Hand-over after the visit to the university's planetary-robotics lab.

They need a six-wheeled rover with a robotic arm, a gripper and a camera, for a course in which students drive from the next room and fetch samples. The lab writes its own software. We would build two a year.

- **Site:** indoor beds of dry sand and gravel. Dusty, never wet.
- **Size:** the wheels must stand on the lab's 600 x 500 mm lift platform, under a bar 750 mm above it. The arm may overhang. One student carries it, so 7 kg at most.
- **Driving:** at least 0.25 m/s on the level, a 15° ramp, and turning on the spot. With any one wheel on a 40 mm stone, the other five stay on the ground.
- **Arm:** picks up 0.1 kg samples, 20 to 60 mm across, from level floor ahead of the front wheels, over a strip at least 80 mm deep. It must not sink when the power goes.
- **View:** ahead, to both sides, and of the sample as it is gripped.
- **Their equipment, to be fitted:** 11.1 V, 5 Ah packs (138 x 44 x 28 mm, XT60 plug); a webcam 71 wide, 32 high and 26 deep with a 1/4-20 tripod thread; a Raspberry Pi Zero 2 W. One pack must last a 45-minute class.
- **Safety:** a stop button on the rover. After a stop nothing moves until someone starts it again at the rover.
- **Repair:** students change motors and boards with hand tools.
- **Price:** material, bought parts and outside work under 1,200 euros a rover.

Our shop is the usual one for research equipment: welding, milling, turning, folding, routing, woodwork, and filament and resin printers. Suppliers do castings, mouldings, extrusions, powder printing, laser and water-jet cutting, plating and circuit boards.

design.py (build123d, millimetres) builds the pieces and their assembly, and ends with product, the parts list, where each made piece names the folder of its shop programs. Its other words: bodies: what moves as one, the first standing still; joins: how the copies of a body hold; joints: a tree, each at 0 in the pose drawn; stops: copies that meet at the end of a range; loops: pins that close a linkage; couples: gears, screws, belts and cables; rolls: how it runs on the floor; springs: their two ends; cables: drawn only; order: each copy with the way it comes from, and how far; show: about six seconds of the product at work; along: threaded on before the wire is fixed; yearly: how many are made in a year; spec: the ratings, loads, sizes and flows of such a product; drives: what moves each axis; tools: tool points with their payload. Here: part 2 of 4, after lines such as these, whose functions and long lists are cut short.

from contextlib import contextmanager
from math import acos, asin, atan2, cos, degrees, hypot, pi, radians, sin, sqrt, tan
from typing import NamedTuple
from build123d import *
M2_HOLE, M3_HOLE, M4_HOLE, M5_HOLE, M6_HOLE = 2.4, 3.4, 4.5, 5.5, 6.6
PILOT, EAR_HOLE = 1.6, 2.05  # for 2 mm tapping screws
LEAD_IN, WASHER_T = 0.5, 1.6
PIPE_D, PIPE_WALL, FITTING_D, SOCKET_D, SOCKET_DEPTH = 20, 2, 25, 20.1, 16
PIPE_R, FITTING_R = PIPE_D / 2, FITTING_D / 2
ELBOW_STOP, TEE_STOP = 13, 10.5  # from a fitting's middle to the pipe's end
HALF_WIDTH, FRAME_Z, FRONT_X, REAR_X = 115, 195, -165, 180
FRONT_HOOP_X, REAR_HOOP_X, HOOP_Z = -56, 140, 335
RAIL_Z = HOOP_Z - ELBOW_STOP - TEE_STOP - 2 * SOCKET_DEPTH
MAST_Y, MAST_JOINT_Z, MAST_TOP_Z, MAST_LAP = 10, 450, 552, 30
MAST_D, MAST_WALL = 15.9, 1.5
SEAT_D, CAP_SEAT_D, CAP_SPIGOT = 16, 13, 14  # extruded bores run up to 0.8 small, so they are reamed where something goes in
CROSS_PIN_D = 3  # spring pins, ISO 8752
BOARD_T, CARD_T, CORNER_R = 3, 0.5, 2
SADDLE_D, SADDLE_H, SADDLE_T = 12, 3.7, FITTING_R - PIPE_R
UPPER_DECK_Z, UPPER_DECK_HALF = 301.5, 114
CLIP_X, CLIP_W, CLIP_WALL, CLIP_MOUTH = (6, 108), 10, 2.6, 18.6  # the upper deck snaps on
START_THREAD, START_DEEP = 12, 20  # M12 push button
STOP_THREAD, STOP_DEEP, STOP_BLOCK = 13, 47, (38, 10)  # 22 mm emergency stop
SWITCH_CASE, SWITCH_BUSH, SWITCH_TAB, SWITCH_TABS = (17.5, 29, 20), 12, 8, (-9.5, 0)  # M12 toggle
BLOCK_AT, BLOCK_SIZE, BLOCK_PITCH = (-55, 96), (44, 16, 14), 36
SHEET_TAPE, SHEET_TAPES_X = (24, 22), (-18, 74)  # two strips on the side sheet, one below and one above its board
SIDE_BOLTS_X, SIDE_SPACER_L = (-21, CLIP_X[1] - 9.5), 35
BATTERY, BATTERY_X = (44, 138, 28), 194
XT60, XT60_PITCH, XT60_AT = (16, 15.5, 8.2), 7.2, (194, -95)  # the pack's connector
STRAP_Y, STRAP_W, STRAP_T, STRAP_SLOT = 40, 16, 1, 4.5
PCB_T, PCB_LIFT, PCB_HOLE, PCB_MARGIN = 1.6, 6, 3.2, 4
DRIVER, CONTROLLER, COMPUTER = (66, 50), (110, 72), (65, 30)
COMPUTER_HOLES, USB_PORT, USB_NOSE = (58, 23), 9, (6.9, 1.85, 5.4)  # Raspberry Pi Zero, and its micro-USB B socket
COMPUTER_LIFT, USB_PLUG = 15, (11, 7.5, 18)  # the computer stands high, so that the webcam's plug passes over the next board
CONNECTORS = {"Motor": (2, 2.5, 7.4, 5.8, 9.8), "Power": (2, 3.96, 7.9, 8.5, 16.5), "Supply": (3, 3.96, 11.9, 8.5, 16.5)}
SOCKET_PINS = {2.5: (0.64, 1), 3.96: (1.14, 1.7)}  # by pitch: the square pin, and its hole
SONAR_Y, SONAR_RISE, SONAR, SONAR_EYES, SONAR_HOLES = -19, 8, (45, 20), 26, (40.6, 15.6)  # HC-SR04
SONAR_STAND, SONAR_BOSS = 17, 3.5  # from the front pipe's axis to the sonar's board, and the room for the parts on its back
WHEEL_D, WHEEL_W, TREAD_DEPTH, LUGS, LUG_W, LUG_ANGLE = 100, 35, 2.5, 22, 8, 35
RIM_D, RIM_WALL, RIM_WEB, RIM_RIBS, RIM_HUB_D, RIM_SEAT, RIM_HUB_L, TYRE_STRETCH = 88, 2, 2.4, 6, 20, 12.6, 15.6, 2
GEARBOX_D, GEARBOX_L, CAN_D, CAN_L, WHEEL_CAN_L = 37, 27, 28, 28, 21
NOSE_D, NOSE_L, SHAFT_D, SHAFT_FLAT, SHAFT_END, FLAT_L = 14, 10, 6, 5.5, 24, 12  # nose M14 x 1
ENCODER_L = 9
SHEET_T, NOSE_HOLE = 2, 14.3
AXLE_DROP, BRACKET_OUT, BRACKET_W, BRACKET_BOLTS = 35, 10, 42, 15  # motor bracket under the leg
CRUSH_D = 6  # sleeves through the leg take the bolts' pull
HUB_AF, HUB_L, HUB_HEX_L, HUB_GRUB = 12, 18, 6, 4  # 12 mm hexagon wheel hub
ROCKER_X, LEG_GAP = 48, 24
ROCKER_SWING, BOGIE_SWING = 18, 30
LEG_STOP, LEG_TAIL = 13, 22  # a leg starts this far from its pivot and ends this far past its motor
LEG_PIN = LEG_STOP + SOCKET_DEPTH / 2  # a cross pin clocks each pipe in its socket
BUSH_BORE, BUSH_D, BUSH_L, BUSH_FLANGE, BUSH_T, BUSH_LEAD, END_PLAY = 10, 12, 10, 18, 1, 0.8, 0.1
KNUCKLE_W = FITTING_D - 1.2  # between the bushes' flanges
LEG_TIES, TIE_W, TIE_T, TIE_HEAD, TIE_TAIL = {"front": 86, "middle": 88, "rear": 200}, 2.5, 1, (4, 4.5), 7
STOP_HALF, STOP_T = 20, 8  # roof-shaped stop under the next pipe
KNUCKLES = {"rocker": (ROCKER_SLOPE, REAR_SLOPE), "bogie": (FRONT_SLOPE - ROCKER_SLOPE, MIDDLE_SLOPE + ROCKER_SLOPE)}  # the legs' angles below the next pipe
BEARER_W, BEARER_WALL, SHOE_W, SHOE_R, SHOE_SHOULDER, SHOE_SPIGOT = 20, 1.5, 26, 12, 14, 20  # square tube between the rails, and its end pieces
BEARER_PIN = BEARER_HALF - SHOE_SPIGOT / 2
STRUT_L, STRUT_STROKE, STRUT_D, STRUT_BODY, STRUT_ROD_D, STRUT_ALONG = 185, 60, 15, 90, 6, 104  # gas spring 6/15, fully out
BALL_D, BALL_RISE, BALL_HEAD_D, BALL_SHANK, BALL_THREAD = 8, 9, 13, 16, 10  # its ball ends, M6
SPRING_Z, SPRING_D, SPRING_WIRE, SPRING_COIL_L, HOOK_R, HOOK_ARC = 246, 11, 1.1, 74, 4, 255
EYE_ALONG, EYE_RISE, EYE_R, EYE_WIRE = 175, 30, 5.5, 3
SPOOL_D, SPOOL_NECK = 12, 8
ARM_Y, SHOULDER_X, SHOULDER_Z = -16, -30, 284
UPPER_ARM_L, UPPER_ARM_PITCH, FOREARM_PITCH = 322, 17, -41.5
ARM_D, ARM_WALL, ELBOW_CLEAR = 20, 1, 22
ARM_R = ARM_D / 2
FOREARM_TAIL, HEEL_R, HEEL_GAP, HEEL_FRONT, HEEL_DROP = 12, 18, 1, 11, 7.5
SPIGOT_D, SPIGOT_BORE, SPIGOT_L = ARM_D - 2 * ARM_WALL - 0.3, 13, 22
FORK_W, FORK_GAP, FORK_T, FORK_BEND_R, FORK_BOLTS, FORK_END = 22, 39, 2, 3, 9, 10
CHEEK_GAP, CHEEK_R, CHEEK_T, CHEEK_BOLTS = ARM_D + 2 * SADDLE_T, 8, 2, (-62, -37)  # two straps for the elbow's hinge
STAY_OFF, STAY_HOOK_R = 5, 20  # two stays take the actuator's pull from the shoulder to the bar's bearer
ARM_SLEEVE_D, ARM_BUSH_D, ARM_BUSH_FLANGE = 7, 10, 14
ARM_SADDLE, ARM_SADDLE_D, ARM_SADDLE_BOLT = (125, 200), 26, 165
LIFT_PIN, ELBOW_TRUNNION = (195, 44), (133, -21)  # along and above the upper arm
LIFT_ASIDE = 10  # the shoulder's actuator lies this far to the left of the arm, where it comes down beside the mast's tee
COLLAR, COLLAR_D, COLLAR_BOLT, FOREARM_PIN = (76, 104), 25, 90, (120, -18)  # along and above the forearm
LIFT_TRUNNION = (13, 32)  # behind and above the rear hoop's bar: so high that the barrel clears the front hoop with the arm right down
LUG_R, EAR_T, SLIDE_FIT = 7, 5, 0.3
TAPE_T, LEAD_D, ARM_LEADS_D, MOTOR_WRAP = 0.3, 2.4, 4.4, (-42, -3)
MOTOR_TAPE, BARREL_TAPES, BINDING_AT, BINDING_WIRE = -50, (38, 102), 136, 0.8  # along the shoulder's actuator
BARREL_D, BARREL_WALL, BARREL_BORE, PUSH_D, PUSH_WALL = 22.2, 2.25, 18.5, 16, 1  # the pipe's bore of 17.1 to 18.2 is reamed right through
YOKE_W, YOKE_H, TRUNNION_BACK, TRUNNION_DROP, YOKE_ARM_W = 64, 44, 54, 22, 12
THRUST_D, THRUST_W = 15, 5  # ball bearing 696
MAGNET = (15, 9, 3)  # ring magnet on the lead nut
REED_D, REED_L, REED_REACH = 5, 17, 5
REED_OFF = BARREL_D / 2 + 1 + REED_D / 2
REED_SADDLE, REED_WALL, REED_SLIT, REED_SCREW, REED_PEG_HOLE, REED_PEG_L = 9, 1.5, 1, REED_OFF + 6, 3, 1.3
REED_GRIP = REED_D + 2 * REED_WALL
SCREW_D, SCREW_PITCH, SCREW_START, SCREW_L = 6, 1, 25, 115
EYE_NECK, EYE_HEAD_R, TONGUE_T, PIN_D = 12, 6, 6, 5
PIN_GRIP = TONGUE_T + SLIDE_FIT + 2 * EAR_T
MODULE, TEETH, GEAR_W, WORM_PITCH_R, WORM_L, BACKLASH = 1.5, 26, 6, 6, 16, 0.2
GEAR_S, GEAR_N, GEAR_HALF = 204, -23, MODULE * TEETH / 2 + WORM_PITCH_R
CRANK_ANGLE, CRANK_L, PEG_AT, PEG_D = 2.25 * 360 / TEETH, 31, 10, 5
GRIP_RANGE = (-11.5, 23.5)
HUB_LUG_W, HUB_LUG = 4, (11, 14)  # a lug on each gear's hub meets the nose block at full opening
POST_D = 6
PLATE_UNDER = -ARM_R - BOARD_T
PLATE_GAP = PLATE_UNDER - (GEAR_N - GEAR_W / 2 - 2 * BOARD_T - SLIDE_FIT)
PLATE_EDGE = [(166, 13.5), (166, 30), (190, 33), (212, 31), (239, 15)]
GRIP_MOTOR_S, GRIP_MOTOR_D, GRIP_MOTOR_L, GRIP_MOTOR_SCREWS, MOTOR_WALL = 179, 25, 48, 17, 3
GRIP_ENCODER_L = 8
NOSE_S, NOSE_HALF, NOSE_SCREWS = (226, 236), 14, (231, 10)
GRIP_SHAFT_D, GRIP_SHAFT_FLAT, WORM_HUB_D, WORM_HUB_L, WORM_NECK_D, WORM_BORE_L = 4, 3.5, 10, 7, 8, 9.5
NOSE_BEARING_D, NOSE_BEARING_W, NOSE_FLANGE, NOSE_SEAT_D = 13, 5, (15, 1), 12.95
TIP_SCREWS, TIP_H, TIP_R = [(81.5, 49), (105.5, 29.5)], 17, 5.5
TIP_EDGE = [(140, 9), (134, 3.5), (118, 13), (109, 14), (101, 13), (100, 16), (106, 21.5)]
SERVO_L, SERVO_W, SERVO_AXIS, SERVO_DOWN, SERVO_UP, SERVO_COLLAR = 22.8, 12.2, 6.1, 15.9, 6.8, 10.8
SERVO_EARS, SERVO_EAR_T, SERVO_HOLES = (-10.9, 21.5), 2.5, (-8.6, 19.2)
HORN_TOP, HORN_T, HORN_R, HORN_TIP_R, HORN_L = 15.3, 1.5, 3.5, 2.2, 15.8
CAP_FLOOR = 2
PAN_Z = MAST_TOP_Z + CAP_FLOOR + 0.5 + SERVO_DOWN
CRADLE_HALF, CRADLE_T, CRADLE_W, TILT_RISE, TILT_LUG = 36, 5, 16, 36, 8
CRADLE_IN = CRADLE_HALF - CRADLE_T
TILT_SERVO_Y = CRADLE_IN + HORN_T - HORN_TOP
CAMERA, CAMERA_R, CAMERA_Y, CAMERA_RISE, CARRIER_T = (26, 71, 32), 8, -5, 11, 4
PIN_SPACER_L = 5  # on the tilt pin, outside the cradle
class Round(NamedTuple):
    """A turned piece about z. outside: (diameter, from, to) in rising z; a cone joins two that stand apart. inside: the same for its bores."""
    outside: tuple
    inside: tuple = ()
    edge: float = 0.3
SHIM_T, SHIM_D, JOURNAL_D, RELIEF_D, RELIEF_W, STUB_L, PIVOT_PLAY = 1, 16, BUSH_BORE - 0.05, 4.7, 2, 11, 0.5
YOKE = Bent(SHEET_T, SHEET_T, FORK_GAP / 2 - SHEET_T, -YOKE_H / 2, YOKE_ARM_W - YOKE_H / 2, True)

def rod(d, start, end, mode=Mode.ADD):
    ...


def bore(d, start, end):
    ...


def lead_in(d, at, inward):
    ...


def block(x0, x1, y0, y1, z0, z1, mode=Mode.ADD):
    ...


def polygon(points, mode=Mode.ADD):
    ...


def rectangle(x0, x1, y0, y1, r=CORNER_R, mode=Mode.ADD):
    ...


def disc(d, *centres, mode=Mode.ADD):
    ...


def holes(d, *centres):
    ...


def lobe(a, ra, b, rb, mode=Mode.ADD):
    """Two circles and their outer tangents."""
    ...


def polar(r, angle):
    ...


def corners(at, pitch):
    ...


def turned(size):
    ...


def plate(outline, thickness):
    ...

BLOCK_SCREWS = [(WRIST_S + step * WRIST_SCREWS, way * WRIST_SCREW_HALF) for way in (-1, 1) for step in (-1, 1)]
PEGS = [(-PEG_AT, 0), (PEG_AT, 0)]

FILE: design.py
def make_leg_saddle():
    """Between a leg and its motor bracket, round both sleeves."""
    with BuildPart() as part:
        with BuildSketch():
            SlotCenterToCenter(2 * BRACKET_BOLTS, SADDLE_D)
            holes(CRUSH_D + 0.2, (-BRACKET_BOLTS, 0), (BRACKET_BOLTS, 0))
        extrude(amount=SADDLE_H)
        bore(PIPE_D, (-BRACKET_W, 0, FITTING_R), (BRACKET_W, 0, FITTING_R))
    return part.part


def make_bearer_shoe():
    """Round a rail along x; its spigot points to +y, into the bar's bearer."""
    half = BEARER_W / 2 - BEARER_WALL - 0.1
    with BuildPart() as part:
        block(-half, half, SHOE_SHOULDER, SHOE_SHOULDER + SHOE_SPIGOT, -half, half)
        chamfer(part.faces().sort_by(Axis.Y)[-1].edges(), 1)
        block(-BEARER_W / 2, BEARER_W / 2, 0, SHOE_SHOULDER, -BEARER_W / 2, BEARER_W / 2)
        rod(2 * SHOE_R, (-SHOE_W / 2, 0, 0), (SHOE_W / 2, 0, 0))
        bore(PIPE_D + SLIDE_FIT, (-SHOE_W, 0, 0), (SHOE_W, 0, 0))
        for way in (-1, 1):
            lead_in(PIPE_D + SLIDE_FIT, (way * SHOE_W / 2, 0, 0), (-way, 0, 0))
        for y in 0, HALF_WIDTH - BEARER_PIN:
            bore(CROSS_PIN_D, (0, y, -BEARER_W), (0, y, BEARER_W))
    return part.part


def make_switch_saddle():
    """On a barrel along z; the end switch lies toward +x, in a slit collar."""
    tip = REED_SCREW + REED_SADDLE / 2
    with BuildPart() as part:
        with BuildSketch():
            lobe((BARREL_D / 2 - 3, 0), 6, (REED_OFF - 1, 0), REED_GRIP / 2)
            rectangle(BARREL_D / 2, tip, -REED_GRIP / 2, REED_GRIP / 2, 1)
            holes(BARREL_D, (0, 0))
            holes(REED_D + 0.1, (REED_OFF, 0))
            with Locations((REED_OFF, 0)):
                Rectangle(tip, REED_SLIT, align=(Align.MIN, Align.CENTER), mode=Mode.SUBTRACT)
        extrude(amount=REED_SADDLE / 2, both=True)
        rod(REED_PEG_HOLE - SLIDE_FIT, (BARREL_D / 2 - REED_PEG_L, 0, 0), (BARREL_D / 2 + 0.5, 0, 0))
        bore(M3_HOLE, (REED_SCREW, -REED_GRIP, 0), (REED_SCREW, REED_GRIP, 0))
    return part.part


def make_deck_clip():
    """Round a rail along z; the deck lies on its +y face and reaches toward +x."""
    rise, outer = UPPER_DECK_Z - RAIL_Z, PIPE_R + CLIP_WALL
    with BuildPart() as part:
        with BuildSketch():
            Circle(outer)
            polygon([(-2, PIPE_R), (4, PIPE_R), (6, rise - 3), (16, rise - 2), (16, rise), (0, rise), (-2, rise - 2)])
            holes(PIPE_D, (0, 0))
            mouth = sqrt(PIPE_R**2 - CLIP_MOUTH**2 / 4)
            polygon([(-CLIP_MOUTH / 2, -mouth), (CLIP_MOUTH / 2, -mouth), (CLIP_MOUTH / 2 + 3, -outer), (-CLIP_MOUTH / 2 - 3, -outer)], Mode.SUBTRACT)
        extrude(amount=CLIP_W / 2, both=True)
    return part.part


def knuckle(kind, swing):
    """A left knuckle: x runs along the pipe that it turns on, which lies at +y."""
    ridge, mouth = -PIPE_R / cos(radians(swing)), LEG_STOP + SOCKET_DEPTH
    eaves = ridge - STOP_HALF * tan(radians(swing))
    front, rear = KNUCKLES[kind]
    legs = [Vector(x, 0, z) for x, z in (polar(1, 180 + front), polar(1, -rear))]
    with BuildPart() as part:
        rod(FITTING_D + 1, (0, -FITTING_R + 0.1, 0), (0, FITTING_R - 0.1, 0))
        for way in legs:
            rod(FITTING_D, way * 2, way * mouth)
        with BuildSketch(Plane.XZ.offset(-8)):
            polygon([(-11, -4), (11, -4), (STOP_HALF, eaves), (STOP_HALF, eaves - STOP_T), (-STOP_HALF, eaves - STOP_T), (-STOP_HALF, eaves)])
        extrude(amount=12)
        with BuildSketch(Plane.XZ.offset(-LEG_GAP - 4)):
            polygon([(0, ridge), (STOP_HALF, eaves), (STOP_HALF, eaves - STOP_T), (-STOP_HALF, eaves - STOP_T), (-STOP_HALF, eaves)])
        extrude(amount=LEG_GAP - 3)
        for way in legs:
            bore(PIPE_D + SLIDE_FIT, way * LEG_STOP, way * (mouth + 10))
            lead_in(PIPE_D + SLIDE_FIT, way * mouth, -way)
            bore(CROSS_PIN_D, way * LEG_PIN - Vector(0, FITTING_D, 0), way * LEG_PIN + Vector(0, FITTING_R + 1, 0))
        bore(BUSH_D, (0, -FITTING_D, 0), (0, FITTING_D, 0))
        for way in (-1, 1):
            bore(BUSH_FLANGE + 1, (0, way * KNUCKLE_W / 2, 0), (0, way * (FITTING_R + 1), 0))
            lead_in(BUSH_D, (0, way * KNUCKLE_W / 2, 0), (0, -way, 0))
    return part.part


def mirrored(left):
    with BuildPart() as part:
        mirror(left, about=Plane.XZ)
    return part.part


def make_left_rocker_knuckle():
    return knuckle("rocker", ROCKER_SWING)


def make_right_rocker_knuckle():
    return mirrored(make_left_rocker_knuckle())


def make_left_bogie_knuckle():
    return knuckle("bogie", BOGIE_SWING)


def make_right_bogie_knuckle():
    return mirrored(make_left_bogie_knuckle())


def trunnion_bore(x, z):
    half = (FORK_GAP - SLIDE_FIT) / 2
    bore(ARM_SLEEVE_D + SLIDE_FIT, (x, -half, z), (x, half, z))
    for way in (-1, 1):
        lead_in(ARM_SLEEVE_D + SLIDE_FIT, (x, way * half, z), (0, -way, 0))


def make_hoop_lug():
    """Round the rear hoop's bar, which runs along y."""
    half, ring = (FORK_GAP - SLIDE_FIT) / 2, PIPE_R + 3
    with BuildPart() as part:
        with BuildSketch(Plane.XZ):
            lobe((0, 0), ring, LIFT_TRUNNION, LUG_R)
            holes(PIPE_D + SLIDE_FIT, (0, 0))
        extrude(amount=half, both=True)
        trunnion_bore(*LIFT_TRUNNION)
        bore(M4_HOLE, (0, 0, -PIPE_D), (0, 0, PIPE_D))
        for way in (-1, 1):
            bore(10, (0, 0, way * FITTING_R), (0, 0, way * (LIFT_TRUNNION[1] + LUG_R)))
            lead_in(PIPE_D + SLIDE_FIT, (0, way * half, 0), (0, -way, 0))
    return part.part


def make_arm_saddle():
    (start, end), half = ARM_SADDLE, (FORK_GAP - SLIDE_FIT) / 2
    with BuildPart() as part:
        rod(ARM_SADDLE_D, (start, 0, 0), (end, 0, 0))
        with BuildSketch(Plane.XZ.offset(-LIFT_ASIDE)):
            lobe((end - 12, 2), 11, LIFT_PIN, LUG_R)
        extrude(amount=PIN_GRIP / 2, both=True)
        with BuildSketch(Plane.XZ):
            lobe((ELBOW_TRUNNION[0], -4), 8, ELBOW_TRUNNION, LUG_R - 0.5)
        extrude(amount=11, both=True)
        rod(2 * LUG_R, (ELBOW_TRUNNION[0], -half, ELBOW_TRUNNION[1]), (ELBOW_TRUNNION[0], half, ELBOW_TRUNNION[1]))
        block(start, end + 5, LIFT_ASIDE - (TONGUE_T + SLIDE_FIT) / 2, LIFT_ASIDE + (TONGUE_T + SLIDE_FIT) / 2, LIFT_PIN[1] - 13, LIFT_PIN[1] + 13, Mode.SUBTRACT)
        bore(ARM_D + SLIDE_FIT, (start - 5, 0, 0), (end + 5, 0, 0))
        bore(PIN_D + SLIDE_FIT, (LIFT_PIN[0], -half, LIFT_PIN[1]), (LIFT_PIN[0], half, LIFT_PIN[1]))
        trunnion_bore(*ELBOW_TRUNNION)
        bore(M4_HOLE, (ARM_SADDLE_BOLT, 0, -ARM_D), (ARM_SADDLE_BOLT, 0, ARM_D))
        for way, x in (1, start), (-1, end):
            bore(10, (ARM_SADDLE_BOLT, 0, way * FITTING_R), (ARM_SADDLE_BOLT, 0, way * ARM_D))
            lead_in(ARM_D + SLIDE_FIT, (x, 0, 0), (way, 0, 0))
    return part.part


def spigot(end, way, pin_at, pin_d):
    """Goes into an arm tube's end, toward way along x; what crosses the tube at pin_at holds it."""
    tip = end + way * SPIGOT_L
    rod(SPIGOT_D, (end, 0, 0), (tip - way * LEAD_IN, 0, 0))
    with Locations(Plane((tip, 0, 0), z_dir=(-way, 0, 0))):
        Cone(SPIGOT_D / 2 - LEAD_IN, SPIGOT_D / 2, LEAD_IN, align=(Align.CENTER, Align.CENTER, Align.MIN))
    bore(SPIGOT_BORE, (end, 0, 0), (tip, 0, 0))
    bore(pin_d, (pin_at, -ARM_D, 0), (pin_at, ARM_D, 0))


def make_upper_arm_plug():
    """The elbow's axis is the y axis."""
    with BuildPart() as part:
        rod(ARM_D, (-ELBOW_CLEAR, 0, 0), (-ARM_R, 0, 0))
        bore(2 * (HEEL_R + HEEL_GAP), (0, -ARM_D, 0), (0, ARM_D, 0))
        spigot(-ELBOW_CLEAR, -1, CHEEK_BOLTS[1], M5_HOLE)
    return part.part


def make_forearm_plug():
    """The elbow's axis is the y axis, and the heel lies under the tube."""
    with BuildPart() as part:
        with BuildSketch(Plane.YZ.offset(-FOREARM_TAIL)):
            Circle(ARM_R)
            Rectangle(ARM_D, ARM_D, align=(Align.CENTER, Align.MAX))
        extrude(amount=-HEEL_R)
        block(-FOREARM_TAIL, HEEL_FRONT, -ARM_R, ARM_R, -ARM_D, -HEEL_DROP)
        rod(2 * HEEL_R, (0, -ARM_D, 0), (0, ARM_D, 0), Mode.INTERSECT)
        bore(ARM_D + SLIDE_FIT, (-FOREARM_TAIL, 0, 0), (HEEL_R, 0, 0))
        spigot(-FOREARM_TAIL, 1, 0, ARM_BUSH_D + SLIDE_FIT)
    return part.part


def make_forearm_collar():
    (start, end), (s, n), r = COLLAR, FOREARM_PIN, COLLAR_D / 2
    with BuildPart() as part:
        rod(COLLAR_D, (start, 0, 0), (s + LUG_R + 1, 0, 0))
        with BuildSketch(Plane.XZ):
            polygon([(end, r + 1), (end + 5, -4), (s + 12, -4), (s + 12, r + 1)])
        extrude(amount=COLLAR_D, both=True, mode=Mode.SUBTRACT)
        with BuildSketch(Plane.XZ):
            polygon([(s - LUG_R, n), (s + LUG_R, n), (s + LUG_R, -5), (s - LUG_R - 2, -5)])
            disc(2 * LUG_R, FOREARM_PIN)
        extrude(amount=PIN_GRIP / 2, both=True)
        block(s - 12, s + 12, -(TONGUE_T + SLIDE_FIT) / 2, (TONGUE_T + SLIDE_FIT) / 2, n - 10, n + EYE_HEAD_R + 0.4, Mode.SUBTRACT)
        bore(ARM_D + SLIDE_FIT, (start, 0, 0), (s + 12, 0, 0))
        lead_in(ARM_D + SLIDE_FIT, (start, 0, 0), (1, 0, 0))
        bore(PIN_D + SLIDE_FIT, (s, -r, n), (s, r, n))
        bore(M4_HOLE, (COLLAR_BOLT, -r, 0), (COLLAR_BOLT, r, 0))
        for way in (-1, 1):
            bore(10, (COLLAR_BOLT, way * (r - 0.5), 0), (COLLAR_BOLT, way * COLLAR_D, 0))
    return part.part


def make_finger_gear():
    """A right-hand helical wheel about z, with a tall hub and its stop lug above, and two pegs below."""
    pitch_r, flank = MODULE * TEETH / 2, radians(20)
    base_r, root_r, tip_r = pitch_r * cos(flank), pitch_r - 1.25 * MODULE, pitch_r + MODULE
    twist = degrees(GEAR_W * MODULE / (2 * WORM_PITCH_R) / pitch_r)
    involute = lambda r: tan(acos(base_r / r)) - acos(base_r / r)
    half_tooth = lambda r: degrees((pi * MODULE / 2 - BACKLASH) / (2 * pitch_r) + involute(pitch_r) - involute(max(r, base_r)))
    with BuildSketch(Plane.XY.offset(-GEAR_W / 2)) as section:
        with BuildLine():
            for tooth in range(TEETH):
                middle = (tooth + 0.25) * 360 / TEETH - twist / 2
                rising, falling = ([polar(r, middle + way * half_tooth(r)) for r in (root_r, base_r, pitch_r, tip_r)] for way in (-1, 1))
                for side in rising, falling:
                    Line(*side[:2])
                    ThreePointArc(*side[1:])
                Line(rising[-1], falling[-1])
                Line(falling[0], polar(root_r, middle + 360 / TEETH - half_tooth(root_r)))
        make_face()
    top = PLATE_UNDER - GEAR_N - SLIDE_FIT
    with BuildPart() as part:
        add(Solid.extrude_linear_with_rotation(section.sketch.face(), (0, 0, 0), (0, 0, GEAR_W), twist))
        rod(12, (0, 0, 0), (0, 0, top))
        block(-HUB_LUG_W / 2, HUB_LUG_W / 2, -HUB_LUG[1], 0, 0, top)
        for x, y in PEGS:
            rod(PEG_D, (x, y, 0), (x, y, 0.2 - GEAR_W / 2 - 2 * BOARD_T))
        bore(POST_D + SLIDE_FIT, (0, 0, -GEAR_W), (0, 0, top))
        lead_in(POST_D + SLIDE_FIT, (0, 0, top), (0, 0, -1))
    return part.part


def make_motor_block():
    top, low, wall = PLATE_UNDER, PLATE_UNDER - PLATE_GAP, GRIP_MOTOR_S + MOTOR_WALL
    (start, inner), (_, outer) = PLATE_EDGE[:2]
    with BuildPart() as part:
        block(start, wall, 2 - outer, outer - 2, low, top)
        block(start, GRIP_MOTOR_S, -inner, inner, low, top, Mode.SUBTRACT)
        bore(7.2, (start, 0, GEAR_N), (wall, 0, GEAR_N))
        lead_in(7.2, (GRIP_MOTOR_S, 0, GEAR_N), (1, 0, 0))
        for way in (-1, 1):
            bore(M3_HOLE, (start, way * GRIP_MOTOR_SCREWS / 2, GEAR_N), (wall, way * GRIP_MOTOR_SCREWS / 2, GEAR_N))
        for s, y in BLOCK_SCREWS:
            bore(M3_HOLE, (s, y, low), (s, y, top))
    return part.part


def make_nose_block():
    top, low, (s, half) = PLATE_UNDER, PLATE_UNDER - PLATE_GAP, NOSE_SCREWS
    opened = Pos(GEAR_S, GEAR_HALF) * Rot(0, 0, CRANK_ANGLE + GRIP_RANGE[1])
    stop = [tuple((opened * Pos(HUB_LUG_W / 2 + back, -r)).position)[:2] for back, r in ((7, HUB_LUG[0]), (0, HUB_LUG[0]), (0, HUB_LUG[1] + 4))]
    with BuildPart() as part:
        block(*NOSE_S, -NOSE_HALF, NOSE_HALF, low, top)
        fillet(part.edges().filter_by(Axis.Z), 3)
        with BuildSketch(Plane.XY.offset(top)):  # two ears over the gears, for their lugs
            for way in (-1, 1):
                polygon([(x, way * y) for x, y in (*stop, (NOSE_S[0] + 1, half - 1), (s + 2, half - 1), (s + 2, NOSE_HALF + 1), (NOSE_S[0], NOSE_HALF + 7))])
        extrude(amount=GEAR_N + GEAR_W / 2 + 0.5 - top)
        bore(NOSE_SEAT_D, (NOSE_S[0], 0, GEAR_N), (NOSE_S[1], 0, GEAR_N))
        lead_in(NOSE_SEAT_D, (NOSE_S[0], 0, GEAR_N), (1, 0, 0))
        for way in (-1, 1):
            bore(M3_HOLE, (s, way * half, low), (s, way * half, top))
    return part.part


def make_fingertip():
    heel, middle = TIP_SCREWS
    way = degrees(atan2(middle[1] - heel[1], middle[0] - heel[0]))
    beside = lambda at, turn: tuple(a + b for a, b in zip(at, polar(TIP_R, way + turn)))
    with BuildSketch() as outline:
        polygon([beside(heel, 90), *TIP_EDGE, beside(middle, -90), beside(heel, -90)])
        fillet(outline.vertices().filter_by(lambda corner: corner.X > middle[0] - TIP_R - 1 and corner.Y < middle[1] - 10), 1)
        disc(2 * TIP_R, heel)
        holes(M3_HOLE, *TIP_SCREWS)
        holes(2.5, *((heel[0] + x, heel[1] + y) for x, y in (polar(along, way) for along in (8, 23, 39))))
    return plate(outline.sketch, TIP_H)


def servo_posts(z0):
    """Posts for a servo whose ears lie on z = 0, with its output on the z axis."""
    for (x0, x1), x in zip(((SERVO_EARS[0] - 0.6, -SERVO_AXIS - 0.3), (SERVO_L - SERVO_AXIS + 0.3, SERVO_EARS[1] + 0.6)), SERVO_HOLES):
        block(x0, x1, -CAMERA_RISE + CARRIER_T, SERVO_W / 2, z0, 0)
        bore(PILOT, (x, 0, -7), (x, 0, 0))


def make_mast_cap():
    floor = MAST_TOP_Z - PAN_Z
    with BuildPart() as part:
        rod(CAP_SEAT_D - SLIDE_FIT, (0, 0, floor - CAP_SPIGOT), (0, 0, floor))
        chamfer(part.edges().sort_by(Axis.Z)[0], LEAD_IN)
        block(SERVO_EARS[0] - 0.6, SERVO_EARS[1] + 0.6, -MAST_D / 2, MAST_D / 2, floor, floor + CAP_FLOOR)
        servo_posts(floor + CAP_FLOOR)
        block(SERVO_EARS[0] - 1, -SERVO_AXIS, -2.5, MAST_D, floor + CAP_FLOOR, -9, Mode.SUBTRACT)  # open slot: the servo slides in from +y with its lead on
    return part.part


def make_cradle():
    """Its underside is on z = 0, and the tilt axis runs along y."""
    seat = HORN_T + 1.7
    with BuildPart() as part:
        with BuildSketch(Plane.XZ):
            polygon([(-CRADLE_W / 2, 0), (CRADLE_W / 2, 0), (CRADLE_W / 2, TILT_RISE), (-CRADLE_W / 2, TILT_RISE)])
            disc(CRADLE_W, (0, TILT_RISE))
        extrude(amount=CRADLE_HALF, both=True)
        block(-CRADLE_W, CRADLE_W, -CRADLE_IN, CRADLE_IN, CRADLE_T, 2 * TILT_RISE, Mode.SUBTRACT)
        with BuildSketch():  # pocket for the pan horn
            lobe((0, 0), HORN_R + 0.15, (0, HORN_L), HORN_TIP_R + 0.15)
        extrude(amount=HORN_T, mode=Mode.SUBTRACT)
        with BuildSketch(Plane.XZ.offset(-CRADLE_IN)):  # the tilt horn slides in from above
            lobe((0, TILT_RISE), HORN_R + 0.15, (0, TILT_RISE - HORN_L), HORN_TIP_R + 0.15)
            with Locations((0, TILT_RISE + CRADLE_W / 2)):
                Rectangle(2 * HORN_R + 0.3, CRADLE_W)
        extrude(amount=-HORN_T, mode=Mode.SUBTRACT)
        bore(M2_HOLE, (0, 0, 0), (0, 0, CRADLE_T))
        bore(4.6, (0, 0, seat), (0, 0, CRADLE_T))
        bore(M2_HOLE, (0, 0, TILT_RISE), (0, CRADLE_HALF, TILT_RISE))
        bore(4.6, (0, CRADLE_IN + seat, TILT_RISE), (0, CRADLE_HALF, TILT_RISE))
        bore(M3_HOLE, (0, 0, TILT_RISE), (0, -CRADLE_HALF, TILT_RISE))
    return part.part


def make_camera_carrier():
    """In the tilt servo's coordinates: z along the tilt axis, the camera toward -y."""
    near, top, front = 0.5 - CRADLE_IN - TILT_SERVO_Y, -CAMERA_RISE, -CAMERA[0] / 2 - 1
    screw = CAMERA_Y - TILT_SERVO_Y
    with BuildPart() as part:
        block(front, SERVO_EARS[1] + 0.6, top, top + CARRIER_T, near, 0)
        servo_posts(-9)
        with BuildSketch(Plane.XY.offset(near)):
            polygon([(-6, top), (6, top), (6, 0), (-6, 0)])
            Circle(6)
        extrude(amount=TILT_LUG)
        with BuildSketch(Plane.XY.offset(near)):  # pocket for the pivot screw's nut
            RegularPolygon((NUTS["ISO4032"][3][0] + SLIDE_FIT) / 2, 6, major_radius=False)
        extrude(amount=NUTS["ISO4032"][3][1], mode=Mode.SUBTRACT)
        with BuildSketch(Plane.YZ.offset(front)):  # apron
            rectangle(top, 18, screw - 15, -3, 4)
        extrude(amount=2)
        bore(M3_HOLE, (0, 0, near), (0, 0, near + TILT_LUG))
        bore(M6_HOLE, (0, top, screw), (0, 0, screw))
    return part.part


def make_sonar_holder():
    """On the front pipe, which runs along x; z points ahead and y up."""
    with BuildPart() as part:
        with BuildSketch(Plane.XY.offset(PIPE_R + 1)):
            rectangle(-SONAR[0] / 2 - 1, SONAR[0] / 2 + 1, -7, SONAR_RISE + SONAR[1] / 2 + 1)
        extrude(amount=SONAR_STAND - SONAR_BOSS - PIPE_R - 1)
        for x, y in corners((0, SONAR_RISE), SONAR_HOLES):
            rod(4.4, (x, y, PIPE_R + 1), (x, y, SONAR_STAND))
        block(-SONAR[0] / 2 + 2, SONAR[0] / 2 - 2, -7, 7, 6, PIPE_R + 1)
        bore(PIPE_D, (-SONAR[0], 0, 0), (SONAR[0], 0, 0))
        for x, y in corners((0, SONAR_RISE), SONAR_HOLES)[1:3]:
            bore(PILOT, (x, y, PIPE_R + 1), (x, y, SONAR_STAND))
    return part.part


# Bought units
def make_pipe_elbow():
    """Sockets toward +x and +y."""
    reach = ELBOW_STOP + SOCKET_DEPTH
    with BuildPart() as part:
        with BuildSketch(Plane.XZ.offset(-ELBOW_STOP)):
            Circle(FITTING_R)
            Circle(PIPE_R - PIPE_WALL + 1, mode=Mode.SUBTRACT)
        revolve(axis=Axis((ELBOW_STOP, ELBOW_STOP, 0), (0, 0, 1)), revolution_arc=90)
        for way in Vector(1, 0, 0), Vector(0, 1, 0):
            rod(FITTING_D, way * ELBOW_STOP, way * reach)
            bore(SOCKET_D, way * ELBOW_STOP, way * reach)
            lead_in(SOCKET_D, way * reach, -way)
    return part.part


def make_pipe_tee():
    """The run lies along x, the branch toward +y."""
    reach, ways = TEE_STOP + SOCKET_DEPTH, (Vector(1, 0, 0), Vector(-1, 0, 0), Vector(0, 1, 0))
    with BuildPart() as part:
        rod(FITTING_D, (-reach, 0, 0), (reach, 0, 0))
        rod(FITTING_D - 0.2, (0, 0, 0), (0, reach, 0))
        bore(PIPE_D - 2.5, (-reach, 0, 0), (reach, 0, 0))
        bore(PIPE_D - 3, (0, 0, 0), (0, reach, 0))
        for way in ways:
            bore(SOCKET_D, way * TEE_STOP, way * reach)
            lead_in(SOCKET_D, way * reach, -way)
    return part.part

def make_tyre():
    with BuildPart() as envelope:
        rod(WHEEL_D, (0, 0, 0), (0, 0, WHEEL_W))
        chamfer(envelope.edges().filter_by(GeomType.CIRCLE), 1.5)
    with BuildPart() as part:
        rod(WHEEL_D - 2 * TREAD_DEPTH, (0, 0, 0), (0, 0, WHEEL_W))
        for way in (-1, 1):  # two staggered rows of slanted lugs
            with BuildPart(mode=Mode.PRIVATE) as lug:
                with Locations((WHEEL_D / 2 - 2, 0, WHEEL_W / 2 + way * (WHEEL_W / 4 + 1.7))):
                    Box(8, LUG_W, 25, rotation=(way * LUG_ANGLE, 0, 0))
                add(envelope.part, mode=Mode.INTERSECT)
            with PolarLocations(0, LUGS, start_angle=way * 90 / LUGS):
                add(lug.part)
        bore(RIM_D - TYRE_STRETCH, (0, 0, 0), (0, 0, WHEEL_W))
    return part.part


def gear_motor(encoder):
    """The gearbox's face is on z = 0, and the shaft points to +z."""
    back = -GEARBOX_L - (CAN_L if encoder else WHEEL_CAN_L)
    with BuildPart() as part:
        rod(GEARBOX_D, (0, 0, -GEARBOX_L), (0, 0, 0))
        chamfer(part.edges().filter_by(GeomType.CIRCLE), 1.5)
        rod(CAN_D, (0, 0, back), (0, 0, -GEARBOX_L))
        rod(NOSE_D, (0, 0, 0), (0, 0, NOSE_L))
        if encoder:
            rod(CAN_D - 2, (0, 0, back - ENCODER_L), (0, 0, back))
        else:
            rod(8, (0, 0, back - 2), (0, 0, back))
            for way in (-1, 1):
                block(6, 9, way * 7, way * 7.5, back - 4, back)
        bore(SHAFT_D + 0.05, (0, 0, 0), (0, 0, NOSE_L))
    return part.part


def flatted_shaft(d, over_flat, length, flat_l):
    with BuildPart() as part:
        rod(d, (0, 0, 0), (0, 0, length))
        chamfer(part.edges().sort_by(Axis.Z)[-1], 0.3)
        block(-d, d, over_flat - d / 2, d, length - flat_l, length, Mode.SUBTRACT)
    return part.part


def make_wheel_hub():
    with BuildPart() as part:
        with BuildSketch(Plane.XY.offset(HUB_L)):
            RegularPolygon(HUB_AF / 2, 6, major_radius=False)
        extrude(amount=-HUB_HEX_L)
        rod(HUB_AF - 0.5, (0, 0, 0), (0, 0, HUB_L - HUB_HEX_L))
        bore(SHAFT_D + 0.03, (0, 0, 0), (0, 0, HUB_L - HUB_HEX_L))
        bore(4, (0, 0, 0), (0, 0, HUB_L))
        bore(3, (0, 0, HUB_GRUB), (0, HUB_AF, HUB_GRUB))
    return part.part


def make_wheel_motor():
    return gear_motor(False)


def make_wheel_shaft():
    return flatted_shaft(SHAFT_D, SHAFT_FLAT, SHAFT_END, FLAT_L)


def make_actuator_motor():
    return gear_motor(True)


def make_actuator_shaft():
    return flatted_shaft(SHAFT_D, SHAFT_FLAT, SHAFT_END, FLAT_L)


def make_gripper_motor():
    with BuildPart() as part:
        rod(GRIP_MOTOR_D, (0, 0, -21), (0, 0, 0))
        rod(GRIP_MOTOR_D - 0.6, (0, 0, GRIP_ENCODER_L - GRIP_MOTOR_L), (0, 0, -21))
        rod(GRIP_MOTOR_D - 3, (0, 0, -GRIP_MOTOR_L), (0, 0, GRIP_ENCODER_L - GRIP_MOTOR_L))
        rod(7, (0, 0, 0), (0, 0, 2.5))
        block(6, GRIP_MOTOR_D / 2, -6, 6, 1.5 - GRIP_MOTOR_L, 6.5 - GRIP_MOTOR_L)  # keyed six-pin socket
        for way in (-1, 1):
            bore(3, (way * GRIP_MOTOR_SCREWS / 2, 0, -5), (way * GRIP_MOTOR_SCREWS / 2, 0, 0))
        bore(4.05, (0, 0, 0), (0, 0, 2.5))
    return part.part


def make_gripper_shaft():
    return flatted_shaft(GRIP_SHAFT_D, GRIP_SHAFT_FLAT, 12, 9)


def make_servo_case():
    with BuildPart() as part:
        block(-SERVO_AXIS, SERVO_L - SERVO_AXIS, -SERVO_W / 2, SERVO_W / 2, -SERVO_DOWN, SERVO_UP)
        block(*SERVO_EARS, -SERVO_W / 2, SERVO_W / 2, 0, SERVO_EAR_T)
        rod(11.6, (0, 0, SERVO_UP), (0, 0, SERVO_COLLAR))
        rod(5.6, (6, 0, SERVO_UP), (6, 0, SERVO_COLLAR))
        bore(4.85, (0, 0, SERVO_UP), (0, 0, SERVO_COLLAR))
        for x in SERVO_HOLES:
            bore(EAR_HOLE, (x, 0, 0), (x, 0, SERVO_EAR_T))
    return part.part


def make_servo_horn():
    with BuildPart() as part:
        with BuildSketch(Plane.XY.offset(HORN_TOP - HORN_T)):
            lobe((0, 0), HORN_R, (0, HORN_L), HORN_TIP_R)
        extrude(amount=HORN_T)
        rod(2 * HORN_R - 0.2, (0, 0, SERVO_COLLAR + 0.5), (0, 0, HORN_TOP))
        rod(4.8, (0, 0, SERVO_UP), (0, 0, HORN_TOP))
        bore(2, (0, 0, HORN_TOP - 6), (0, 0, HORN_TOP))
    return part.part


def make_webcam():
    """It looks toward -x; its 1/4-20 tripod thread is at the origin."""
    depth, width, height = CAMERA
    front = -depth / 2 - 1
    with BuildPart() as part:
        for x, narrower in (front, 0), (front + depth, 14):
            with BuildSketch(Plane.YZ.offset(x)):
                rectangle((narrower - width) / 2, (width - narrower) / 2, 0, height - narrower / 7, CAMERA_R)
        loft(ruled=True)
        fillet(part.faces().sort_by(Axis.X)[0].edges(), 1)
        with BuildSketch(Plane.YZ.offset(front)):  # seam round the front panel
            for inset, mode in (1.8, Mode.ADD), (2.3, Mode.SUBTRACT):
                rectangle(inset - width / 2, width / 2 - inset, inset, height - inset, CAMERA_R - inset, mode)
        extrude(amount=0.5, mode=Mode.SUBTRACT)
        bore(13, (front, 0, height / 2), (front + 1, 0, height / 2))
        bore(6, (front, 0, height / 2), (front + 3, 0, height / 2))
        bore(6.35, (0, 0, 0), (0, 0, 7))
    return part.part


def make_sonar():
    with BuildPart() as part:
        block(-SONAR[0] / 2, SONAR[0] / 2, -SONAR[1] / 2, SONAR[1] / 2, 0, PCB_T)
        block(-5, 5, 5, 9, PCB_T, PCB_T + 3.5)
        block(-5, 5, -9.5, -7, PCB_T, PCB_T + 6)
        for x in -13, 0, 13:  # chips on the back
            block(x - 3, x + 3, -4.5, 5.5, -1.75, 0)
        block(-5, 5, -9, -7.5, -2.5, 0)  # the header's solder tails
        for way in (-1, 1):
            rod(16, (way * SONAR_EYES / 2, 0, PCB_T), (way * SONAR_EYES / 2, 0, PCB_T + 12))
            bore(12.5, (way * SONAR_EYES / 2, 0, PCB_T + 8), (way * SONAR_EYES / 2, 0, PCB_T + 12))
        for x, y in corners((0, 0), SONAR_HOLES):
            bore(EAR_HOLE, (x, y, 0), (x, y, PCB_T))
    return part.part


def make_computer():
    with BuildPart() as part:
        with BuildSketch():
            RectangleRounded(*COMPUTER, 3)
            holes(2.75, *corners((0, 0), COMPUTER_HOLES))
        extrude(amount=PCB_T)
        block(-12, 3, -7, 8, PCB_T, PCB_T + 1.5)
        block(-25.4, 25.4, 9, 14, PCB_T, PCB_T + 8.5)
        for x, width in (-20, 11), (USB_PORT, 7.5), (21.5, 7.5):
            block(x - width / 2, x + width / 2, -COMPUTER[1] / 2 - 1, -COMPUTER[1] / 2 + 5, PCB_T, PCB_T + 3)
        with Locations((USB_PORT, -COMPUTER[1] / 2 - 1, PCB_T + 1.5)):
            Box(USB_NOSE[0] - 0.02, USB_NOSE[2] + 0.1, USB_NOSE[1] - 0.02, align=(Align.CENTER, Align.MIN, Align.CENTER), mode=Mode.SUBTRACT)
    return part.part


def make_usb_plug():
    """The socket's mouth is on z = 0, and the lead leaves toward +z."""
    with BuildPart() as part:
        with BuildSketch(Plane.XY.offset(0.5)):
            RectangleRounded(*USB_PLUG[:2], 2)
        extrude(amount=USB_PLUG[2] - 0.5)
        block(-USB_NOSE[0] / 2, USB_NOSE[0] / 2, -USB_NOSE[1] / 2, USB_NOSE[1] / 2, -USB_NOSE[2], 0.5)
    return part.part


def make_socket(kind):
    """It stands on the board, with its ways along x and the slot for its plug's key toward +y."""
    ways, pitch, length, width, height = CONNECTORS[kind]
    with BuildPart() as part:
        block(-length / 2, length / 2, -width / 2, width / 2, 0, 0.7 * height)
        block(0.8 - length / 2, length / 2 - 0.8, 0.8 - width / 2, width / 2 - 0.8, 2, height, Mode.SUBTRACT)
        block(-1, 1, 0, width, 2, height, Mode.SUBTRACT)
        with GridLocations(pitch, 0, ways, 1):
            Box(SOCKET_PINS[pitch][0], SOCKET_PINS[pitch][0], 3.4, align=(Align.CENTER, Align.CENTER, Align.MAX))
    return part.part


def make_plug(kind):
    _, _, length, width, height = CONNECTORS[kind]
    with BuildPart() as part:
        block(0.85 - length / 2, length / 2 - 0.85, 0.85 - width / 2, width / 2 - 0.85, 2, height)
        block(-0.9, 0.9, 0, width / 2, 2, height)
        block(-length / 2, length / 2, 0.85 - width / 2, width / 2 - 0.85, height - 1, height)
    return part.part


def make_battery():
    with BuildPart() as part:
        Box(*BATTERY, align=(Align.CENTER, Align.CENTER, Align.MIN))
        fillet(part.edges().filter_by(Axis.Y), 3)
    return part.part


def make_battery_strap():
    with BuildPart() as part:
        with BuildSketch(Plane.XZ):
            rectangle(-BATTERY[0] / 2 - STRAP_T, BATTERY[0] / 2 + STRAP_T, -BOARD_T - STRAP_T, BATTERY[2] + STRAP_T, 1.2)
            with Locations((0, (BATTERY[2] - BOARD_T) / 2)):
                Rectangle(BATTERY[0], BATTERY[2] + BOARD_T, mode=Mode.SUBTRACT)
        extrude(amount=STRAP_W / 2, both=True)
    return part.part


def make_stop_button():
    """The panel's outer face is on z = 0, as for its contacts and for the fuse holder."""
    with BuildPart() as part:
        rod(22, (0, 0, -STOP_THREAD), (0, 0, 0))
        rod(29.5, (0, 0, 0), (0, 0, 11))
        rod(18, (0, 0, 11), (0, 0, 20))
        rod(30, (0, 0, 20), (0, 0, 39))
        fillet(part.edges().sort_by(Axis.Z)[-1], 9)
    return part.part


def make_stop_ring():
    return ring(29, 22, 6)


def make_stop_contacts():
    with BuildPart() as part:
        block(-15, 15, -15, 15, -STOP_THREAD - 6, -STOP_THREAD)
        block(-STOP_BLOCK[0] / 2, STOP_BLOCK[0] / 2, -STOP_BLOCK[1] / 2, STOP_BLOCK[1] / 2, -STOP_DEEP, -STOP_THREAD - 6)
    return part.part


def make_battery_socket():
    """The mating face is on x = 0, and the underside on z = 0."""
    with BuildPart() as part:
        block(-XT60[0], 0, -XT60[1] / 2, XT60[1] / 2, 0, XT60[2])
        block(-XT60[0] / 2, 0, 1 - XT60[1] / 2, XT60[1] / 2 - 1, 1, XT60[2] - 1, Mode.SUBTRACT)
    return part.part


def make_battery_plug():
    with BuildPart() as part:
        block(0, XT60[0] / 2, -XT60[1] / 2, XT60[1] / 2, 0.1, XT60[2])
        block(0.2 - XT60[0] / 2, 0, 1.05 - XT60[1] / 2, XT60[1] / 2 - 1.05, 1.05, XT60[2] - 1.05)
    return part.part


def make_fuse_holder():
    with BuildPart() as part:
        rod(12, (0, 0, -12), (0, 0, 0))
        rod(10, (0, 0, -26), (0, 0, -12))
        rod(15, (0, 0, 0), (0, 0, 3))
        rod(12, (0, 0, 3), (0, 0, 11))
        for way in (-1, 1):
            block(way * 3, way * 3.5, -1.4, 1.4, -32, -26)
    return part.part


def make_start_button():
    with BuildPart() as part:
        rod(14, (0, 0, 0), (0, 0, 1.5))
        chamfer(part.edges().sort_by(Axis.Z)[-1], 1)
        rod(8, (0, 0, 1.5), (0, 0, 2))
        rod(12, (0, 0, -START_THREAD), (0, 0, 0))
        rod(10, (0, 0, 4 - START_DEEP), (0, 0, -START_THREAD))
        for way in (-1, 1):
            block(way * 1, way * 1.5, -1, 1, -START_DEEP, 4 - START_DEEP)
    return part.part


def make_end_switch():
    with BuildPart() as part:
        Cylinder(REED_D / 2, REED_L)
        chamfer(part.edges().filter_by(GeomType.CIRCLE), LEAD_IN)
    return part.part


def make_main_switch():
    """The panel's inner face is on z = 0."""
    with BuildPart() as part:
        width, length, depth = SWITCH_CASE
        block(-width / 2, width / 2, -length / 2, length / 2, -depth, 0)
        rod(12, (0, 0, 0), (0, 0, SWITCH_BUSH))
        rod(4.5, (0, -0.5, SWITCH_BUSH - 2), (0, 3.5, SWITCH_BUSH + 17))
        for y in SWITCH_TABS:
            block(-3.15, 3.15, y - 0.4, y + 0.4, -depth - SWITCH_TAB, -depth)
    return part.part


def make_distribution_block():
    length, width, height = BLOCK_SIZE
    with BuildPart() as part:
        block(-length / 2, length / 2, -width / 2, width / 2, 0, 3)
        block(8 - length / 2, length / 2 - 8, -width / 2, width / 2, 3, height)
        for way in (-1, 1):
            bore(M3_HOLE, (way * BLOCK_PITCH / 2, 0, 0), (way * BLOCK_PITCH / 2, 0, 3))
        with Locations((0, 0, height)), GridLocations(6.5, 8, 4, 2):
            Hole(2.2, 2)
    return part.part


def ball_socket():
    """The ball's middle is the origin; the strut lies along +z and the stud toward -x."""
    with BuildPart() as part:
        rod(BALL_HEAD_D, (-0.3 * BALL_D, 0, 0), (0.7 * BALL_D, 0, 0))
        fillet(part.faces().sort_by(Axis.X)[-1].edges(), 1.2)
        rod(8, (0, 0, 0.4 * BALL_HEAD_D), (0, 0, BALL_SHANK))
        Sphere(BALL_D / 2 + 0.04, mode=Mode.SUBTRACT)
    return part.part


def make_strut_tube():
    end = BALL_SHANK + STRUT_BODY
    with BuildPart() as part:
        rod(STRUT_D, (0, 0, BALL_SHANK), (0, 0, end))
        fillet(part.edges().filter_by(GeomType.CIRCLE), 1.5)
        with Locations((0, 0, end - 9)):  # the groove that is rolled in to hold the rod's guide
            Torus(STRUT_D / 2 + 0.6, 1.2, mode=Mode.SUBTRACT)
        bore(STRUT_ROD_D + 0.1, (0, 0, BALL_SHANK + 6), (0, 0, end))
        add(ball_socket())
    return part.part


def make_strut_rod():
    with BuildPart() as part:
        rod(STRUT_ROD_D, (0, 0, BALL_SHANK), (0, 0, STRUT_L - STRUT_STROKE - BALL_SHANK - 8))
        add(ball_socket())
    return part.part


def make_ball_stud():
    with BuildPart() as part:
        with BuildSketch():
            RegularPolygon(4, 6, major_radius=False)
        extrude(amount=3)
        rod(6, (0, 0, -BALL_THREAD), (0, 0, 0))
        rod(4.2, (0, 0, 3), (0, 0, BALL_RISE))
        with Locations((0, 0, BALL_RISE)):
            Sphere(BALL_D / 2)
    return part.part


def make_spring_pin(length):
    """Its middle is the origin."""
    with BuildPart() as part:
        Cylinder(CROSS_PIN_D / 2, length)
        chamfer(part.edges().filter_by(GeomType.CIRCLE), 0.3)
        bore(CROSS_PIN_D - 1.2, (0, 0, -length), (0, 0, length))
        block(0, CROSS_PIN_D, -0.15, 0.15, -length, length, Mode.SUBTRACT)
    return part.part


def make_eye_bolt():
    with BuildPart() as part:
        Torus(EYE_R, EYE_WIRE / 2, rotation=(90, 0, 0))
        rod(4, (0, 0, -EYE_RISE - PIPE_R - 6), (0, 0, -EYE_R))
    return part.part


def make_rocker_spring():
    """From its loop on the spool, along z to the hook in the eye bolt."""
    wire, loop = SPRING_WIRE / 2, (SPOOL_NECK + SPRING_WIRE) / 2 + 0.02
    hook, coil = SPRING_L - (EYE_R - EYE_WIRE / 2 - wire) + 0.02 - HOOK_R, SPOOL_D / 2 + 2
    with BuildPart() as part:
        Torus(loop, wire, rotation=(90, 0, 0))
        rod(SPRING_D, (0, 0, coil), (0, 0, coil + SPRING_COIL_L))
        bore(SPRING_D - 2 * SPRING_WIRE, (0, 0, coil + SPRING_WIRE), (0, 0, coil + SPRING_COIL_L - SPRING_WIRE))
        rod(SPRING_WIRE - 0.1, (0, 0, loop), (0, 0, coil + wire))
        rod(SPRING_WIRE - 0.1, (0, 0, coil + SPRING_COIL_L - wire), (0, 0, hook - HOOK_R + 0.2))
        with BuildSketch(Plane.XZ):
            disc(SPRING_WIRE, (0, hook - HOOK_R))
        revolve(axis=Axis((0, 0, hook), (-1, 0, 0)), revolution_arc=HOOK_ARC)
    return part.part


def make_flanged_bush():
    with BuildPart() as bush:
        with Locations((0, 0, BUSH_T - BUSH_L)):
            Cylinder(BUSH_D / 2, BUSH_L, align=(Align.CENTER, Align.CENTER, Align.MIN))
        chamfer(bush.edges().filter_by(GeomType.CIRCLE).sort_by(Axis.Z)[0], BUSH_LEAD, BUSH_LEAD * tan(radians(30)), reference=bush.faces().filter_by(GeomType.CYLINDER)[0])
        Cylinder(BUSH_FLANGE / 2, BUSH_T, align=(Align.CENTER, Align.CENTER, Align.MIN))
        Cylinder(BUSH_BORE / 2, 3 * BUSH_L, mode=Mode.SUBTRACT)
        rims = bush.edges().filter_by(GeomType.CIRCLE)
        chamfer(rims.group_by(Axis.Z)[-1].sort_by(SortBy.RADIUS)[0], 0.3 * BUSH_T)
        fillet(rims.group_by(Axis.Z)[-1].sort_by(SortBy.RADIUS)[-1], 0.2 * BUSH_T)
    return bush.part


def make_clevis_pin():
    with BuildPart() as part:
        rod(8, (0, 0, 0), (0, 0, 2))
        rod(4, (0, 0, -PIN_GRIP - 1), (0, 0, 0))
        rod(PIN_D, (0, 0, -PIN_GRIP - 0.2), (0, 0, 0))
        rod(PIN_D, (0, 0, -PIN_GRIP - 3), (0, 0, -PIN_GRIP - 0.95))
        chamfer(part.edges().sort_by(Axis.Z)[0], LEAD_IN)
    return part.part


def make_e_clip():
    with BuildSketch() as outline:
        Circle(4.5)
        holes(4, (0, 0))
        polygon([(0, -1.7), (5, -1.7), (5, 1.7), (0, 1.7)], Mode.SUBTRACT)
    return plate(outline.sketch, 0.7)


def ring(outside, inside, length):
    with BuildPart() as part:
        rod(outside, (0, 0, 0), (0, 0, length))
        bore(inside, (0, 0, 0), (0, 0, length))
    return part.part


def make_bearing_inner_ring():
    return ring(8.9, SCREW_D, THRUST_W)


def make_bearing_outer_ring():
    return ring(THRUST_D, 9, THRUST_W)


def make_nose_bearing_inner_ring():
    return ring(8.2, POST_D, NOSE_BEARING_W)


def make_nose_bearing_outer_ring():
    with BuildPart() as part:
        rod(NOSE_BEARING_D, (0, 0, 0), (0, 0, NOSE_BEARING_W))
        rod(NOSE_FLANGE[0], (0, 0, 0), (0, 0, NOSE_FLANGE[1]))
        bore(8.3, (0, 0, 0), (0, 0, NOSE_BEARING_W))
    return part.part


def make_ring_magnet():
    return ring(*MAGNET)


def make_shim_ring():
    return ring(SHIM_D, BUSH_BORE + 0.06, SHIM_T)


def make_stay_spacer():
    return ring(10, 5.3, STAY_OFF)


def make_board_spacer():
    return ring(6, 3.2, PCB_LIFT)


def make_computer_spacer():
    return ring(5, 2.7, COMPUTER_LIFT)


def make_pin_spacer():
    return ring(6, 3.2, PIN_SPACER_L)


def make_side_spacer():
    return ring(8, 4.3, SIDE_SPACER_L)


def lead_tape(leads_d):
    """Round an arm tube or leg along z, and the wires that lie toward +x."""
    lead = (ARM_R + leads_d / 2 + 0.3, 0)
    with BuildSketch() as outline:
        lobe((0, 0), ARM_R + TAPE_T, lead, leads_d / 2 + 0.3 + TAPE_T)
        lobe((0, 0), ARM_R, lead, leads_d / 2 + 0.3, Mode.SUBTRACT)
    return plate(outline.sketch, 12)


def make_lead_tape():
    return lead_tape(LEAD_D)


def make_arm_tape():
    return lead_tape(ARM_LEADS_D)


def make_leg_tie():
    """Round a leg along z and the wires that lie toward +x, with its head and tail on the other side."""
    lead, r = (PIPE_R + LEAD_D / 2 + 0.3, 0), LEAD_D / 2 + 0.3
    with BuildSketch() as outline:
        lobe((0, 0), PIPE_R + TIE_T, lead, r + TIE_T)
        with Locations((-PIPE_R - TIE_T / 2, 0)):
            Rectangle(*TIE_HEAD, align=(Align.MAX, Align.CENTER))
            Rectangle(TIE_HEAD[0] + TIE_TAIL, TIE_T, align=(Align.MAX, Align.CENTER))
        lobe((0, 0), PIPE_R, lead, r, Mode.SUBTRACT)
    return plate(outline.sketch, TIE_W)


def make_mast_tie():
    """Round the mast and the wires on its right."""
    with BuildSketch() as outline:
        lobe((0, 0), PIPE_R + 1, (0, PIPE_R + 0.5), 9)
        lobe((0, 0), PIPE_R, (0, PIPE_R + 0.5), 8, Mode.SUBTRACT)
        with Locations((0, PIPE_R + 11)):
            Rectangle(4.5, 4)
    return plate(outline.sketch, 2.5)


def make_wrist_tape():
    return ring(ARM_D + 2 * TAPE_T, ARM_D, 12)


def make_motor_wrap():
    """Round the elbow's gear motor and the arms of its yoke."""
    corner = (FORK_GAP / 2 + SHEET_T, YOKE.y1)
    tangent = degrees(atan2(corner[1], corner[0]) + acos(GEARBOX_D / 2 / hypot(*corner)))
    with BuildSketch() as outline:
        for more, mode in (2 * TAPE_T, Mode.ADD), (0, Mode.SUBTRACT):
            half = [(corner[0] + more, YOKE.y0 - more), (corner[0] + more, corner[1]), polar(GEARBOX_D / 2 + more, tangent)]
            polygon([*half, *((-x, y) for x, y in half[::-1])], mode)
            Circle(GEARBOX_D / 2 + more, mode=mode)
    return plate(outline.sketch, MOTOR_WRAP[1] - MOTOR_WRAP[0])


def make_barrel_tape():
    return ring(BARREL_D + 2 * TAPE_T, BARREL_D, 12)


def make_motor_tape():
    return ring(CAN_D + 2 * TAPE_T, CAN_D, 19)


def make_sheet_tape():
    with BuildPart() as part:
        Box(*SHEET_TAPE, TAPE_T, align=(Align.CENTER, Align.CENTER, Align.MIN))
    return part.part


def binding(d, count, pitch):
    """Turns of wire round a tube along z."""
    with BuildPart() as part:
        with BuildLine():
            turns = Helix(pitch, count * pitch, (d + BINDING_WIRE) / 2)
        with BuildSketch(Plane(turns @ 0, z_dir=turns % 0)):
            Circle(BINDING_WIRE / 2)
        sweep(is_frenet=True)
    return part.part


def make_barrel_binding():
    return binding(BARREL_D, 3, 4)


def make_strut_binding():
    return binding(STRUT_D, 2, 2.5)


# Standard fasteners, by thread size
BUTTON_HEADS = {2: (4, 1.6), 2.5: (4.7, 1.5), 3: (5.7, 1.65), 4: (7.6, 2.2), 5: (9.5, 2.75), 6: (10.5, 3.3), 6.35: (11, 3.3)}
NUTS = {"ISO4032": {2.5: (5, 2), 3: (5.5, 2.4), 4: (7, 3.2), 5: (8, 4.7), 6: (10, 5.2)}, "ISO4035": {6: (10, 3), 12: (14, 2.5), 14: (21, 7)}}
NYLON_COLLARS = {3: 4, 4: 5, 5: 6.2, 6: 7}
WASHERS = {4: (4.3, 12, 1), 6: (6.4, 18, WASHER_T)}


def make_screw(d, length):
    head_d, head_h = BUTTON_HEADS[d]
    with BuildPart() as part:
        with BuildSketch(Plane.XZ):
            with BuildLine():
                Polyline((0.22 * head_d, head_h), (0, head_h), (0, -length), (0.38 * d, -length), (d / 2, 0.12 * d - length), (d / 2, 0), (head_d / 2, 0), (head_d / 2, 0.15 * head_h))
                ThreePointArc((head_d / 2, 0.15 * head_h), (0.39 * head_d, 0.66 * head_h), (0.22 * head_d, head_h))
            make_face()
        revolve(axis=Axis.Z)
        with BuildSketch(Plane.XY.offset(head_h)):
            RegularPolygon(0.3 * d, 6, major_radius=False)
        extrude(amount=-0.6 * head_h, mode=Mode.SUBTRACT)
    return part.part


def make_nut(d, standard="ISO4032", locking=False):
    flats, height = NUTS[standard][d]
    with BuildPart() as part:
        with BuildSketch():
            RegularPolygon(flats / 2, 6, major_radius=False)
        extrude(amount=height)
        if locking:
            rod(0.93 * flats, (0, 0, height), (0, 0, NYLON_COLLARS[d]))
        bore(d, (0, 0, 0), (0, 0, 2 * d))
    return part.part


def make_wing_nut():
    with BuildPart() as part:
        Cone(5, 4, 6.5, align=(Align.CENTER, Align.CENTER, Align.MIN))
        with BuildSketch(Plane.XZ):
            for way in (-1, 1):
                lobe((way * 4, 3.5), 2, (way * 9, 9.5), 3.5)
        extrude(amount=1, both=True)
        bore(5, (0, 0, 0), (0, 0, 13))
    return part.part


def make_washer(d):
    inside, outside, thickness = WASHERS[d]
    return ring(outside, inside, thickness)


def make_stud(d, length):
    """A threaded rod or set screw, from z = 0 down."""
    return turned(Round(((d, -length, 0),), edge=0.12 * d))


# Places of the links
X, Y, Z = Vector(1, 0, 0), Vector(0, 1, 0), Vector(0, 0, 1)
SIDES = {"left": -1, "right": 1}
FLIP = Rot(180, 0, 0)


def axes(at, x, y):
    return Location(Plane(at, x_dir=x, z_dir=Vector(x).cross(Vector(y))))


def facing(at, z, x=None):
    return Location(Plane(at, x_dir=x, z_dir=z))


def forward(at, pitch):
    """x points ahead and up by pitch, y to the left."""
    return Pos(at) * Rot(0, 0, 180) * Rot(0, -pitch, 0)


def backward(at, slope):
    return Pos(at) * Rot(0, slope, 0)


def point(frame, *at):
    return (frame * Pos(*at)).position


def direction(frame, way):
    return point(frame, *way) - frame.position


def numbers(vector):
    return [round(value, 4) for value in vector]


def actuator_frame(trunnion, pin, over):
    """x runs from the gearbox's face to the rod's pin; over is 1 where the barrel lies above its trunnion."""
    span = pin - trunnion
    pitch = degrees(atan2(span.Z, -span.X) - over * asin(TRUNNION_DROP / span.length))
    return forward(trunnion, pitch) * Rot(90 - 90 * over, 0, 0) * Pos(TRUNNION_BACK, 0, TRUNNION_DROP)


AXIAL = facing((0, 0, 0), X, Y)  # lays a round piece along a link
UPPER = forward((SHOULDER_X, ARM_Y, SHOULDER_Z), UPPER_ARM_PITCH)
FORE = forward(point(UPPER, UPPER_ARM_L, 0, 0), FOREARM_PITCH)
HOOP_LUG = Pos(REAR_HOOP_X, ARM_Y - LIFT_ASIDE, HOOP_Z)
TRUNNIONS = {"shoulder": point(HOOP_LUG, LIFT_TRUNNION[0], 0, LIFT_TRUNNION[1]), "elbow": point(UPPER, ELBOW_TRUNNION[0], 0, ELBOW_TRUNNION[1])}
ROD_PINS = {"shoulder": point(UPPER, LIFT_PIN[0], LIFT_ASIDE, LIFT_PIN[1]), "elbow": point(FORE, FOREARM_PIN[0], 0, FOREARM_PIN[1])}
BEND = UPPER_ARM_PITCH - FOREARM_PITCH
